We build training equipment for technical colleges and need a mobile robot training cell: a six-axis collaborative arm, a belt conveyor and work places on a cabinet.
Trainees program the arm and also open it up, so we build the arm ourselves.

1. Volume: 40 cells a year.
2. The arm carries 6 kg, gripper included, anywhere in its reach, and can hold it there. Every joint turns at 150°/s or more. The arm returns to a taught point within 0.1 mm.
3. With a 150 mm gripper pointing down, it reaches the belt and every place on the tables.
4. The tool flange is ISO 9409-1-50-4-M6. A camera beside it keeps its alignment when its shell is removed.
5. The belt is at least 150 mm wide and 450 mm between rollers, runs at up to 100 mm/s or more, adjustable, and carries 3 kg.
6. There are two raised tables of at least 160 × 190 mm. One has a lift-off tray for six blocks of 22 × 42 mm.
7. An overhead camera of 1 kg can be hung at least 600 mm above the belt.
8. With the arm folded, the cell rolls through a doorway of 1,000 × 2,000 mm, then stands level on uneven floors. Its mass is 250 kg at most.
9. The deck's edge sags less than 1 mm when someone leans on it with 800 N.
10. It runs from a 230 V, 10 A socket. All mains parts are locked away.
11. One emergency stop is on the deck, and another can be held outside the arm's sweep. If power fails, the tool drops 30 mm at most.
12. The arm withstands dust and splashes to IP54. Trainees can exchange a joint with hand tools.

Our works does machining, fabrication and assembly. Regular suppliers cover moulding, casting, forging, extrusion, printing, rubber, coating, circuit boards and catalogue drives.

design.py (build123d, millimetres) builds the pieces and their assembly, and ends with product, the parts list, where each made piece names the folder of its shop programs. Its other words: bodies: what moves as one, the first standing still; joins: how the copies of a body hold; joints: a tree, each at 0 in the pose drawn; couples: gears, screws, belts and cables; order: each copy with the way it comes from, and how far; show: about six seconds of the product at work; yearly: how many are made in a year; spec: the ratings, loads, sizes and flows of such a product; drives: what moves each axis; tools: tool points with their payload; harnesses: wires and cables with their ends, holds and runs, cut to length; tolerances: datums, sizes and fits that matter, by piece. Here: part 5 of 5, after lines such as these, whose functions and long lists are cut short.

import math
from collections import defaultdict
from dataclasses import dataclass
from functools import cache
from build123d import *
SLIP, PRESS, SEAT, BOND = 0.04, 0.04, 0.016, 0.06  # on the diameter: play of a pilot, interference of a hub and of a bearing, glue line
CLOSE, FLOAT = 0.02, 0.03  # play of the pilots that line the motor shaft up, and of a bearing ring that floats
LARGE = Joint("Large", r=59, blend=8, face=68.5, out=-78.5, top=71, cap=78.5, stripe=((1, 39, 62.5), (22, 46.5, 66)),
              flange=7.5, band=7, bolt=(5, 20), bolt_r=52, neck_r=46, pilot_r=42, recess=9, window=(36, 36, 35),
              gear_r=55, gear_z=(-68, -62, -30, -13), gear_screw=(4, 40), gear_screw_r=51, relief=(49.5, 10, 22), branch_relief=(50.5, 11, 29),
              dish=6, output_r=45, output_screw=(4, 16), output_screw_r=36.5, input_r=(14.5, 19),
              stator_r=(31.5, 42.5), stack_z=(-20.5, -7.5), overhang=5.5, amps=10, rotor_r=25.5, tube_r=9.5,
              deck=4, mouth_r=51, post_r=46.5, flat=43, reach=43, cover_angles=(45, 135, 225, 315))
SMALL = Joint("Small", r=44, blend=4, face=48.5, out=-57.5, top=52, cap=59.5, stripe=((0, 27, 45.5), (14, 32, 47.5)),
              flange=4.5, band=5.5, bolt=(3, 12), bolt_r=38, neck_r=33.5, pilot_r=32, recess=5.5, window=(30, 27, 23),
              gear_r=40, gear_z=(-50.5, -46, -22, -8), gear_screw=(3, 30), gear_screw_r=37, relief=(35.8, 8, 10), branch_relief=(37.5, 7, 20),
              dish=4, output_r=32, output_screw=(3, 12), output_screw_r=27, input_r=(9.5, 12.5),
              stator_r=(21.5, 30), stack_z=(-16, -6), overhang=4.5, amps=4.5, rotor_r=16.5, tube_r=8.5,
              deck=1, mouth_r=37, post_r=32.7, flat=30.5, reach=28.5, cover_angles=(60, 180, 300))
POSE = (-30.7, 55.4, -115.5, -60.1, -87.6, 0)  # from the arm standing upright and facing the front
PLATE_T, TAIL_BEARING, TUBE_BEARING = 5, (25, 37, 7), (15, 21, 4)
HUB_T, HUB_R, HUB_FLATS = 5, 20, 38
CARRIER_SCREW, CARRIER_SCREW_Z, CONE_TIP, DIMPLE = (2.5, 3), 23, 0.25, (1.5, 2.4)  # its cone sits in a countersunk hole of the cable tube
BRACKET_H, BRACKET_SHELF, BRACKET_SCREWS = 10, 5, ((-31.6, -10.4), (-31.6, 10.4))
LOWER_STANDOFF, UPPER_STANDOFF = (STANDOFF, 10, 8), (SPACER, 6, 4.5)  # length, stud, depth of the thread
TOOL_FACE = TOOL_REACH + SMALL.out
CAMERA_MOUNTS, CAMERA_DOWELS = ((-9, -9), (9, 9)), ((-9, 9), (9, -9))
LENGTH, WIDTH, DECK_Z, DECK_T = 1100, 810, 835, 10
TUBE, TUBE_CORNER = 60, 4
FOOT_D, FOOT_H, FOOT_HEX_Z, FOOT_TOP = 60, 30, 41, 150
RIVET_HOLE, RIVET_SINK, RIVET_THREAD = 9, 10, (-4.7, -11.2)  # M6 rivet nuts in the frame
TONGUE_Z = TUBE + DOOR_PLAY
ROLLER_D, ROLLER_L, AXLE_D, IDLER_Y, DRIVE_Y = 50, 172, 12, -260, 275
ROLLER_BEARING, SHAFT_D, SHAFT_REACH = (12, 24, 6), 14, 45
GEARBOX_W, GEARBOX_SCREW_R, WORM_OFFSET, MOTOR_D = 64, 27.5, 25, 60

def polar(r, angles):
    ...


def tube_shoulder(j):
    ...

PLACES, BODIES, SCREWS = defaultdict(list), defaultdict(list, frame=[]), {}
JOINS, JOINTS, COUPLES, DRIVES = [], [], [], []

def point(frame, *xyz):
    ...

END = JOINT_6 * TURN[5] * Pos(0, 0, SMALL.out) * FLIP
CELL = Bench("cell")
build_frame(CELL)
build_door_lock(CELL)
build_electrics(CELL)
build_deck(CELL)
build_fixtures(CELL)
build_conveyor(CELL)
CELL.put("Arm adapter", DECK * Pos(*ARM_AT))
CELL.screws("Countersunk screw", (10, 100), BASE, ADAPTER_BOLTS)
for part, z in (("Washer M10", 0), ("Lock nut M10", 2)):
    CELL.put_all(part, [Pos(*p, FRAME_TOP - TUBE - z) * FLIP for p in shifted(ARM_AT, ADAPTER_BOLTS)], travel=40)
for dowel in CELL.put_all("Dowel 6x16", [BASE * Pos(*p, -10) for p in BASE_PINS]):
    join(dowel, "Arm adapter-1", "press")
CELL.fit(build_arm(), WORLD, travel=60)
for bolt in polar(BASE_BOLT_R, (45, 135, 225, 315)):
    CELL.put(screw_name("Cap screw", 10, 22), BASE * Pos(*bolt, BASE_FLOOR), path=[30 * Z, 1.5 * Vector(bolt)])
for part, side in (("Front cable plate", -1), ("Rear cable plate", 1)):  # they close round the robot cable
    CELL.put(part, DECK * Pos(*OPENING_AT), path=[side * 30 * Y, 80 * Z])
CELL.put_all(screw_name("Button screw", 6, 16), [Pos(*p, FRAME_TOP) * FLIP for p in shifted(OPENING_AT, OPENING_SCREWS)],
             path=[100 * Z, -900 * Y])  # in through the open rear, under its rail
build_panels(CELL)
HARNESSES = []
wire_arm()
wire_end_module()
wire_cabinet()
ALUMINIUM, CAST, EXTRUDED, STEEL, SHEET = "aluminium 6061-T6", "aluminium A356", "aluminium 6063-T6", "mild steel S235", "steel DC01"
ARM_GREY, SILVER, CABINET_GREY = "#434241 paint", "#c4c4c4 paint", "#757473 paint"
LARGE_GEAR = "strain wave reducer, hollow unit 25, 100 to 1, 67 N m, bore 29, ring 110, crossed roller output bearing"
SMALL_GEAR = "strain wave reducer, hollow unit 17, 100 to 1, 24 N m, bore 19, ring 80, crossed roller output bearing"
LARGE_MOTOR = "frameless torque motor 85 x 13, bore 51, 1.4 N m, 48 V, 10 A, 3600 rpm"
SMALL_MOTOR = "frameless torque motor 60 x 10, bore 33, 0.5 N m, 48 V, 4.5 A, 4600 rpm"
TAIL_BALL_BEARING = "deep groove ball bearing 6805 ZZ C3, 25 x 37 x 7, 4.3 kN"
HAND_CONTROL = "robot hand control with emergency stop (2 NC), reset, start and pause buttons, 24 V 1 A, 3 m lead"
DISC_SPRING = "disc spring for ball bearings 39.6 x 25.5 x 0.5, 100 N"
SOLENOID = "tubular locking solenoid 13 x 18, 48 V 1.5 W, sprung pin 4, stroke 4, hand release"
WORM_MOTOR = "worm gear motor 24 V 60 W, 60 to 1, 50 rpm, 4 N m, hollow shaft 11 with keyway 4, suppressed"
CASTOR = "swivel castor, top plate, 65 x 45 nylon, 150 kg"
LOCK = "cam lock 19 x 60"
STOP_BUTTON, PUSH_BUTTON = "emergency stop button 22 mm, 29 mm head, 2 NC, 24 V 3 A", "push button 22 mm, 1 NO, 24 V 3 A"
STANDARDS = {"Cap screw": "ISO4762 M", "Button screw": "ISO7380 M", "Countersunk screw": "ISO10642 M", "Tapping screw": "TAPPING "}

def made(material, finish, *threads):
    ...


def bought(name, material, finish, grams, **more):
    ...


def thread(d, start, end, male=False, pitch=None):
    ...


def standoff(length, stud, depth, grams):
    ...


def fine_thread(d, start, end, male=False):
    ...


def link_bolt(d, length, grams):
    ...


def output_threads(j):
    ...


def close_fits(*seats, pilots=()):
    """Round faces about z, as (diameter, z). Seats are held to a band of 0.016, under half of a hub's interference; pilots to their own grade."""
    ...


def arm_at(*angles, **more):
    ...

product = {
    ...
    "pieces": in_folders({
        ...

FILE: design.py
        "Large bearing plate": made(ALUMINIUM, "aluminium"),
        "Small bearing plate": made(ALUMINIUM, "aluminium"),
        "Friction ring": bought("friction washer 38 x 26 x 1, organic clutch facing, dry friction 0.3", "phenolic friction material", "#5a4a3c plastic", 1.1),
        "Brake plate": made("stainless steel 430", "stainless steel"),
        "Brake shim": bought("precision shim ring 25 x 28.5 x 0.5", "spring steel", "steel", 0.6),
        "Brake ratchet": made("wear steel 450 HB", "steel"),
        "Encoder hub": made("aluminium 7075-T6", "aluminium", fine_thread(TAIL_BEARING[0], 0, HUB_T - 0.5)),
        "Carrier set screw, thread lock": bought("cone point set screw ISO 4027 M2.5 x 3, A2", "stainless steel", "stainless steel", 0.1,
                                                 threads=[thread(CARRIER_SCREW[0], (0, 0, 0), (0, 0, -CARRIER_SCREW[1]), male=True)]),
        "Keeper screw, thread lock": {"bought": "ISO4026 M3x6"},
        "Brake bracket": made(ALUMINIUM, "aluminium"),
        "Large driver board": made("FR4", "green"),
        "Small driver board": made("FR4", "green"),
        "Large encoder board": made("FR4", "green"),
        "Small encoder board": made("FR4", "green"),
        "Large cable bridge": made("PA12", "black plastic"),
        "Small cable bridge": made("PA12", "black plastic"),
        "Large reducer ring": bought(LARGE_GEAR, "alloy steel", "grey steel", 1400),
        "Large reducer output": bought(LARGE_GEAR, "bearing steel", "bright steel", 420, threads=output_threads(LARGE)),
        "Large wave generator": bought(LARGE_GEAR, "alloy steel", "bright steel", 200),
        "Small reducer ring": bought(SMALL_GEAR, "alloy steel", "grey steel", 500),
        "Small reducer output": bought(SMALL_GEAR, "bearing steel", "bright steel", 240, threads=output_threads(SMALL)),
        "Small wave generator": bought(SMALL_GEAR, "alloy steel", "bright steel", 70),
        "Large motor stator": bought(LARGE_MOTOR, "laminated silicon steel and copper", "copper", 332),
        "Large motor rotor": bought(LARGE_MOTOR, "steel ring with neodymium magnets", "nickel", 120),
        "Small motor stator": bought(SMALL_MOTOR, "laminated silicon steel and copper", "copper", 135),
        "Small motor rotor": bought(SMALL_MOTOR, "steel ring with neodymium magnets", "nickel", 53),
        "Tail bearing inner ring": bought(TAIL_BALL_BEARING, "bearing steel", "bright steel", 8),
        "Tail bearing outer ring": bought(TAIL_BALL_BEARING, "bearing steel", "bright steel", 14),
        "Large brake disc spring": bought(DISC_SPRING + ", two nested for a brake of 1.75 N m", "spring steel", "steel", 2.8, flexible=True),
        "Small brake disc spring": bought(DISC_SPRING + ", one for a brake of 0.85 N m", "spring steel", "steel", 2.8, flexible=True),
        "Brake solenoid": bought(SOLENOID, "steel and copper", "zinc steel", 14, threads=[thread(7, (0, 0, 0), (0, 0, -BRACKET_SHELF), male=True)]),
        "Brake pin": bought(SOLENOID, "hardened steel", "steel", 4),
        "Motor encoder ring": bought("magnetic encoder ring 40, bore 32, 20 poles on a face track of 35 to 40, Br 0.7 T", "bonded neodymium", "black", 6.8),
        "Output encoder ring": bought("magnetic encoder ring 28, bore 19, 8 poles on its face, Br 0.7 T", "bonded neodymium", "black", 4.4),
        "Large cover seal": {"bought": "ORING 99.3x1.5"},
        "Small cover seal": {"bought": "ORING 71.3x1.5"},
        "Lower standoff": standoff(*LOWER_STANDOFF, 4),
        "Upper standoff": standoff(*UPPER_STANDOFF, 1.4),
        "Board spacer": bought("round spacer M3 x 6, bore 3.2, outside 6, nylon", "PA6", "white plastic", 0.1),
        "Base": made(ALUMINIUM, SILVER),
        "Upper arm": made(CAST, ARM_GREY),
        "Elbow": made(CAST, SILVER),
        "Forearm": made(CAST, ARM_GREY),
        "Cable gland": {"bought": "GLAND M16"},
        "End module": made(ALUMINIUM, "aluminium"),
        "Light ring": made("acrylic", "#2f86e0 plastic"),
        "Status strip": bought("self-adhesive RGB LED strip 3.5 x 215, 24 addressable lamps, 5 V 1.2 W", "polyimide", "white plastic", 2),
        "Tool flange": made(ALUMINIUM, "aluminium"),
        "Tool board": made("FR4", "green"),
        "Tool cable bridge": made("PA12", "black plastic"),
        "Module button": bought("sealed push button M7, 1 NO, 24 V 0.1 A", "stainless steel", "stainless steel", 4, threads=[thread(7, (0, 0, 0), (0, 0, -9), male=True)]),
        "Free button": bought("sealed oblong push button 36 x 15, 1 NO, 24 V 0.1 A", "PC", "#a8a8a8 plastic", 2),
        "Digital tool socket": bought("M8 panel socket, 8 pins, 30 V 1.5 A", "brass", "nickel", 5),
        "Analogue tool socket": bought("M8 panel socket, 5 pins, 30 V 1.5 A", "brass", "nickel", 5),
        "Camera housing": made("PA12", SILVER),
        "Camera cover": made("PA12", SILVER),
        "Camera bracket": made(ALUMINIUM, "aluminium"),
        "Extender board": made("FR4", "green"),
        "Camera": bought("USB colour camera module, 5 megapixels, autofocus, 5 V 1 W", "aluminium", "black", 55, threads=[thread(3, (*p, 0), (*p, 6)) for p in CAMERA_MOUNTS]),
        "Lamp seal": {"bought": "ORING 35x1.5"},
        "Camera lamp": bought("sealed LED ring lamp, 5 V 1.5 W", "PC", "white plastic", 22),
        "Corner post": made(STEEL, CABINET_GREY),
        "Front rail": made(STEEL, CABINET_GREY),
        "Rear rail": made(STEEL, CABINET_GREY),
        "Side rail": made(STEEL, CABINET_GREY),
        "Long bottom rail": made(STEEL, CABINET_GREY),
        "Short bottom rail": made(STEEL, CABINET_GREY),
        "Cross member": made(STEEL, CABINET_GREY),
        "Crush sleeve": bought("steel spacer sleeve 18 x 60, bore 13", STEEL, CABINET_GREY, 57),
        "Frame tab": made(STEEL, CABINET_GREY),
        "Backplate stay": made(STEEL, CABINET_GREY),
        "Stud tab": made(STEEL, CABINET_GREY),
        "Flush rivet nut": bought("steel rivet nut M6 with a reduced head, as set in a 3 mm wall", "steel", "zinc steel", 3,
                                  threads=[thread(6, *((0, 0, z) for z in RIVET_THREAD))]),
        "Deck grommet": bought("rubber sleeve grommet for a 20 mm hole, bore 16, 10 long", "rubber NBR", "black rubber", 2),
        "Corner plate": made(STEEL, CABINET_GREY),
        "Front cable plate": made(ALUMINIUM, CABINET_GREY),
        "Rear cable plate": made(ALUMINIUM, CABINET_GREY),
        "Deck": made(ALUMINIUM, CABINET_GREY),
        "Arm adapter": made(STEEL, CABINET_GREY),
        "Front panel": made(SHEET, CABINET_GREY),
        "Side panel": made(SHEET, CABINET_GREY),
        "Rear panel": made(SHEET, CABINET_GREY),
        "Door": made(SHEET, CABINET_GREY),
        "Weld stud": bought("weld stud ISO 13918 PT M6 x 12", STEEL, "copper", 2.6, threads=[thread(6, (0, 0, 1), (0, 0, 12), male=True)]),
        "Flange nut M6": bought("serrated flange nut DIN 6923 M6", "steel", "zinc steel", 3.4, threads=[thread(6, (0, 0, 0), (0, 0, 6))]),
        "Hanger screw": bought("pan head shoulder screw DIN 923 M6 x 2", "steel", "zinc steel", 5.5, threads=[thread(6, (0, 0, 0), (0, 0, -9), male=True)]),
        "Panel pull": bought("snap-in pocket pull for a 90 x 30 cut-out", "ABS", "black plastic", 14),
        "Hinge pin": bought("weld-on hinge 80 x 12", "steel", CABINET_GREY, 50),
        "Hinge socket": bought("weld-on hinge 80 x 12", "steel", CABINET_GREY, 40),
        "Door lock body": bought(LOCK, "zinc", "chrome", 70, threads=[thread(19, (0, 0, 0), (0, 0, TUBE), male=True, pitch=1)]),
        "Door lock spindle": bought(LOCK, "zinc", "chrome", 50, threads=[thread(5, (0, 0, TONGUE_Z + 2.7), (0, 0, TONGUE_Z - 19))]),
        "Door lock tongue": bought("cam lock tongue 47 x 18, square 8", "steel", "zinc steel", 20),
        "Door lock nut": bought("panel nut M19 x 1", "steel", "zinc steel", 7, threads=[thread(19, (0, 0, 0), (0, 0, 4), pitch=1)]),
        "Levelling foot": bought("levelling foot M16 x 100, base 60, 500 kg", "steel", "black", 300, threads=[thread(16, (0, 0, FOOT_HEX_Z + 8), (0, 0, FOOT_TOP), male=True)]),
        "Foot lock nut": {"bought": "ISO4035 M16", "finish": "blackened steel"},
        "Castor plate": bought(CASTOR, "steel", "black paint", 330),
        "Castor fork": bought(CASTOR, "steel", "black paint", 260),
        "Castor wheel": bought(CASTOR, "PA6", "black plastic", 170),
        "Cabinet floor": made("galvanised steel DX51D", "zinc steel"),
        "Backplate": made("galvanised steel DX51D", "zinc steel"),
        "Control box": bought("robot control box, 230 V in, fused, 48 V 20 A and 24 V out, two-channel stop input", "steel", "dark grey paint", 14000),
        "DIN rail": bought("top-hat rail 35 x 7.5, EN 60715", "steel", "zinc steel", 160),
        "Circuit breaker": bought("circuit breaker, 2 poles, 230 V C10", "PA6", "light grey plastic", 220),
        "Earth terminal": bought("earth terminal block 4 mm2, earthed by the DIN rail", "PA6", "green plastic", 40),
        "Bonding terminal": bought("earth terminal block 4 mm2, earthed by the DIN rail", "PA6", "green plastic", 40),
        "Power supply": bought("DIN rail power supply 230 V to 24 V 5 A", "PC", "grey plastic", 500),
        "Safety relay": bought("safety relay 24 V, 2 channels, manual reset, 3 NO 6 A", "PA6", "yellow plastic", 250),
        "Speed controller": bought("DC motor speed controller 24 V 5 A, DIN rail, with run and set point inputs", "PA6", "grey plastic", 200),
        "Mains inlet": bought("IEC C14 inlet with switch and 10 A fuse, 250 V, snap-in", "PA6", "black plastic", 30),
        "Hand control": bought(HAND_CONTROL, "ABS", "dark grey plastic", 260),
        "Hand control stop head": bought(HAND_CONTROL, "PC", "red plastic", 12),
        "Hand control magnet": bought("neodymium disc magnet 20 x 3, N42, 40 N", "neodymium magnet", "nickel", 7),
        "Hand control socket": bought("M12 panel socket, 12 pins, 30 V 1.5 A, with leads", "brass", "nickel", 20,
                                      threads=[thread(16, (0, 0, 0), (0, 0, -10), male=True, pitch=1.5)]),
        "Socket nut": bought("panel nut M16 x 1.5", "brass", "nickel", 4, threads=[thread(16, (0, 0, 0), (0, 0, 4), pitch=1.5)]),
        "Lead hook": bought("die-cast cable hanger, saddle 80 x 40", "aluminium", "black paint", 75),
        "Earth stud": {"bought": "ISO7380 M6x20"},
        "Earth screw": {"bought": "ISO7380 M6x10"},
        "Toothed washer": bought("toothed lock washer DIN 6797 A 6.4", "spring steel", "zinc steel", 0.3),
        "Tie mount": bought("self-adhesive cable tie mount 25 x 25", "PA6", "white plastic", 2),
        "Camera post": made(EXTRUDED, "aluminium"),
        "Boom": made(EXTRUDED, "aluminium"),
        "Post foot rail": made(EXTRUDED, "aluminium"),
        "Short rail": made(EXTRUDED, "aluminium"),
        "Table leg": made(EXTRUDED, "aluminium"),
        "Conveyor sleeper": made(EXTRUDED, "aluminium"),
        "End cap 40": bought("end cap for profile 40 x 40", "PA6", "black plastic", 7),
        "End cap 30": bought("end cap for profile 30 x 30", "PA6", "black plastic", 4),
        "Gusset": bought("die-cast corner bracket 36 x 36 x 28 for slot 8", "aluminium", "aluminium", 32),
        "Slot nut": bought("T-slot nut for profile, slot 8, M6, steel", "steel", "zinc steel", 10, threads=[thread(6, (0, 0, 1.2), (0, 0, -5.4))]),
        "Table top": made(ALUMINIUM, "#8a8988 paint"),
        "Tray": made("acetal (POM)", "white plastic"),
        "Tray locator": made(ALUMINIUM, "aluminium"),
        "Tray grip block": made(ALUMINIUM, "aluminium"),
        "Work block": made("acetal (POM)", "#939393 plastic"),
        "Fixture plate": made("acetal (POM)", "white plastic"),
        "Fixture sleeve": bought("headed compression limiter for M6, 8 x 16, head 12", "steel", "zinc steel", 3.3),
        "Button box": made("PA12", "#939393 plastic"),
        "Emergency stop body": bought(STOP_BUTTON, "PA6", "red plastic", 25, threads=[thread(22, (0, 0, 0), (0, 0, -12), male=True, pitch=1)]),
        "Emergency stop head": bought(STOP_BUTTON, "PC", "red plastic", 10),
        "Push button body": bought(PUSH_BUTTON, "PA6", "black plastic", 20, threads=[thread(22, (0, 0, 0), (0, 0, -12), male=True, pitch=1)]),
        "Push button head": bought(PUSH_BUTTON, "PC", "black plastic", 3),
        "Switch nut": bought("panel nut M22 x 1", "PA6", "black plastic", 1, threads=[thread(22, (0, 0, 0), (0, 0, 4), pitch=1)]),
        "Cradle foot": made(SHEET, "black paint"),
        "Cradle tray": made(SHEET, "black paint"),
        "Conveyor rail": made(EXTRUDED, "aluminium"),
        "Conveyor motor rail": made(EXTRUDED, "aluminium"),
        "Tie bar": made(ALUMINIUM, "aluminium"),
        "Conveyor stand": made("aluminium 5052-H32", "aluminium"),
        "Slider bed": made("stainless steel 304", "stainless steel"),
        "Roller hub": made("aluminium 7075-T6", "aluminium"),
        "Drive shaft": made("steel C45", "steel"),
        "Drive key": bought("parallel key DIN 6885 A 4 x 4 x 32", "steel C45", "steel", 3.9),
        "Conveyor roller": made(ALUMINIUM, "aluminium"),
        "Idler axle": made("stainless steel 303", "stainless steel"),
        "Roller bearing inner ring": {"bought": "BEARING 6901"},
        "Roller bearing outer ring": {"bought": "BEARING 6901"},
        "Conveyor belt": bought("flat conveyor belt, coated fabric, 170 x 2 x 1225", "rubber", "#3c8f38 plastic", 480),
        "Torque arm": made(STEEL, "black paint"),
        "Torque arm eye": made(STEEL, "black paint"),
        "Gearmotor": bought(WORM_MOTOR, "aluminium and steel", "black paint", 2000, threads=[thread(4, (*p, 0), (*p, -14)) for p in polar(GEARBOX_SCREW_R, (45, 135, 225, 315))]),
        "Gearmotor output": bought(WORM_MOTOR, "steel", "steel", 180),
        "Motor hood": made(SHEET, CABINET_GREY),
        "Dowel 3x8": {"bought": "ISO2338 3x8"},
        "Dowel 6x16": {"bought": "ISO2338 6x16"},
        "Nut M6": {"bought": "ISO4032 M6"},
        "Washer M10": {"bought": "ISO7089 M10"},
        "Lock nut M10": {"bought": "ISO7040 M10"},
        "Large link bolt, thread lock": link_bolt(*LARGE.bolt, 4.6),
        "Small link bolt, thread lock": link_bolt(*SMALL.bolt, 1.1),
        **{name: {"bought": f"{STANDARDS[kind]}{d}x{length}"} for name, (kind, d, length) in SCREWS.items()},
    }),
    "bodies": dict(BODIES),
    "joins": JOINS,
    "joints": JOINTS,
    "couples": COUPLES,
    "drives": DRIVES,
    "tools": [{"on": "Tool flange-1", "at": point(END, 0, 0, TOOL_FACE), "payload_kg": 6}],
    "tolerances": {
        **{f"{j.size} motor shaft": close_fits((2 * j.input_r[1] - PRESS, j.gear_z[3] - 5), (TAIL_BEARING[0] + 0.01, j.deck),
                                               (TUBE_BEARING[1] + CLOSE, tube_shoulder(j) + 2)) for j in (LARGE, SMALL)},
        **{f"{j.size} bearing plate": close_fits((TAIL_BEARING[1] + FLOAT, 0), pilots=[(2 * j.lip_r - CLOSE, -0.6, "js6")]) for j in (LARGE, SMALL)},
        **{f"{j.size} cable tube": close_fits((2 * j.tube_r, j.gear_z[0] - 1), (TUBE_BEARING[0] - 0.01, tube_shoulder(j) + 2)) for j in (LARGE, SMALL)},
        **{f"{j.size} output flange": close_fits((2 * j.tube_r - PRESS, j.gear_z[0] - 1), pilots=[(2 * j.pilot_r - SLIP, j.out - 1, "js6")]) for j in (LARGE, SMALL)},
        **{f"{j.size} housing": close_fits(pilots=[(2 * j.gear_r, j.gear_z[2] - 3, "JS6"), (2 * j.lip_r, j.deck - 0.8, "JS6")]) for j in (LARGE, SMALL)},
        "End module": close_fits(pilots=[(2 * SMALL.pilot_r, 1.5, "JS6")]),
        "Roller hub": close_fits((SHAFT_D - PRESS, 3), (ROLLER_BEARING[1] - SEAT + PRESS, 3)),
        "Conveyor roller": close_fits(*((ROLLER_BEARING[1] - SEAT, side * (ROLLER_L / 2 - 3)) for side in (1, -1))),
        "together": [["Deck", rail] for rail in ("Front rail", "Rear rail", "Side rail", "Cross member")],
    },
    "harnesses": HARNESSES,
    "order": CELL.steps,
    "show": [
        {"move": arm_at(-59, -5, -85, 0, -90, 0, conveyor=360), "seconds": 1.5},
        {"move": arm_at(-59, -15, -87, -12, -90, 30, conveyor=540), "seconds": 0.7},
        {"move": arm_at(-10, 10, -70, 0, -20, 120, conveyor=540), "seconds": 1},
        {"move": arm_at(37, -38, -55, -3, -90, 270, conveyor=540), "seconds": 1.3},
        {"move": arm_at(*POSE, conveyor=1080), "seconds": 2},
    ],
    "spec": {"grams": 220000, "size": [LENGTH, None, 1721], "volts": 230, "watts": 300, "mates": [["Tool flange-1", "PCD 50"]]},
}
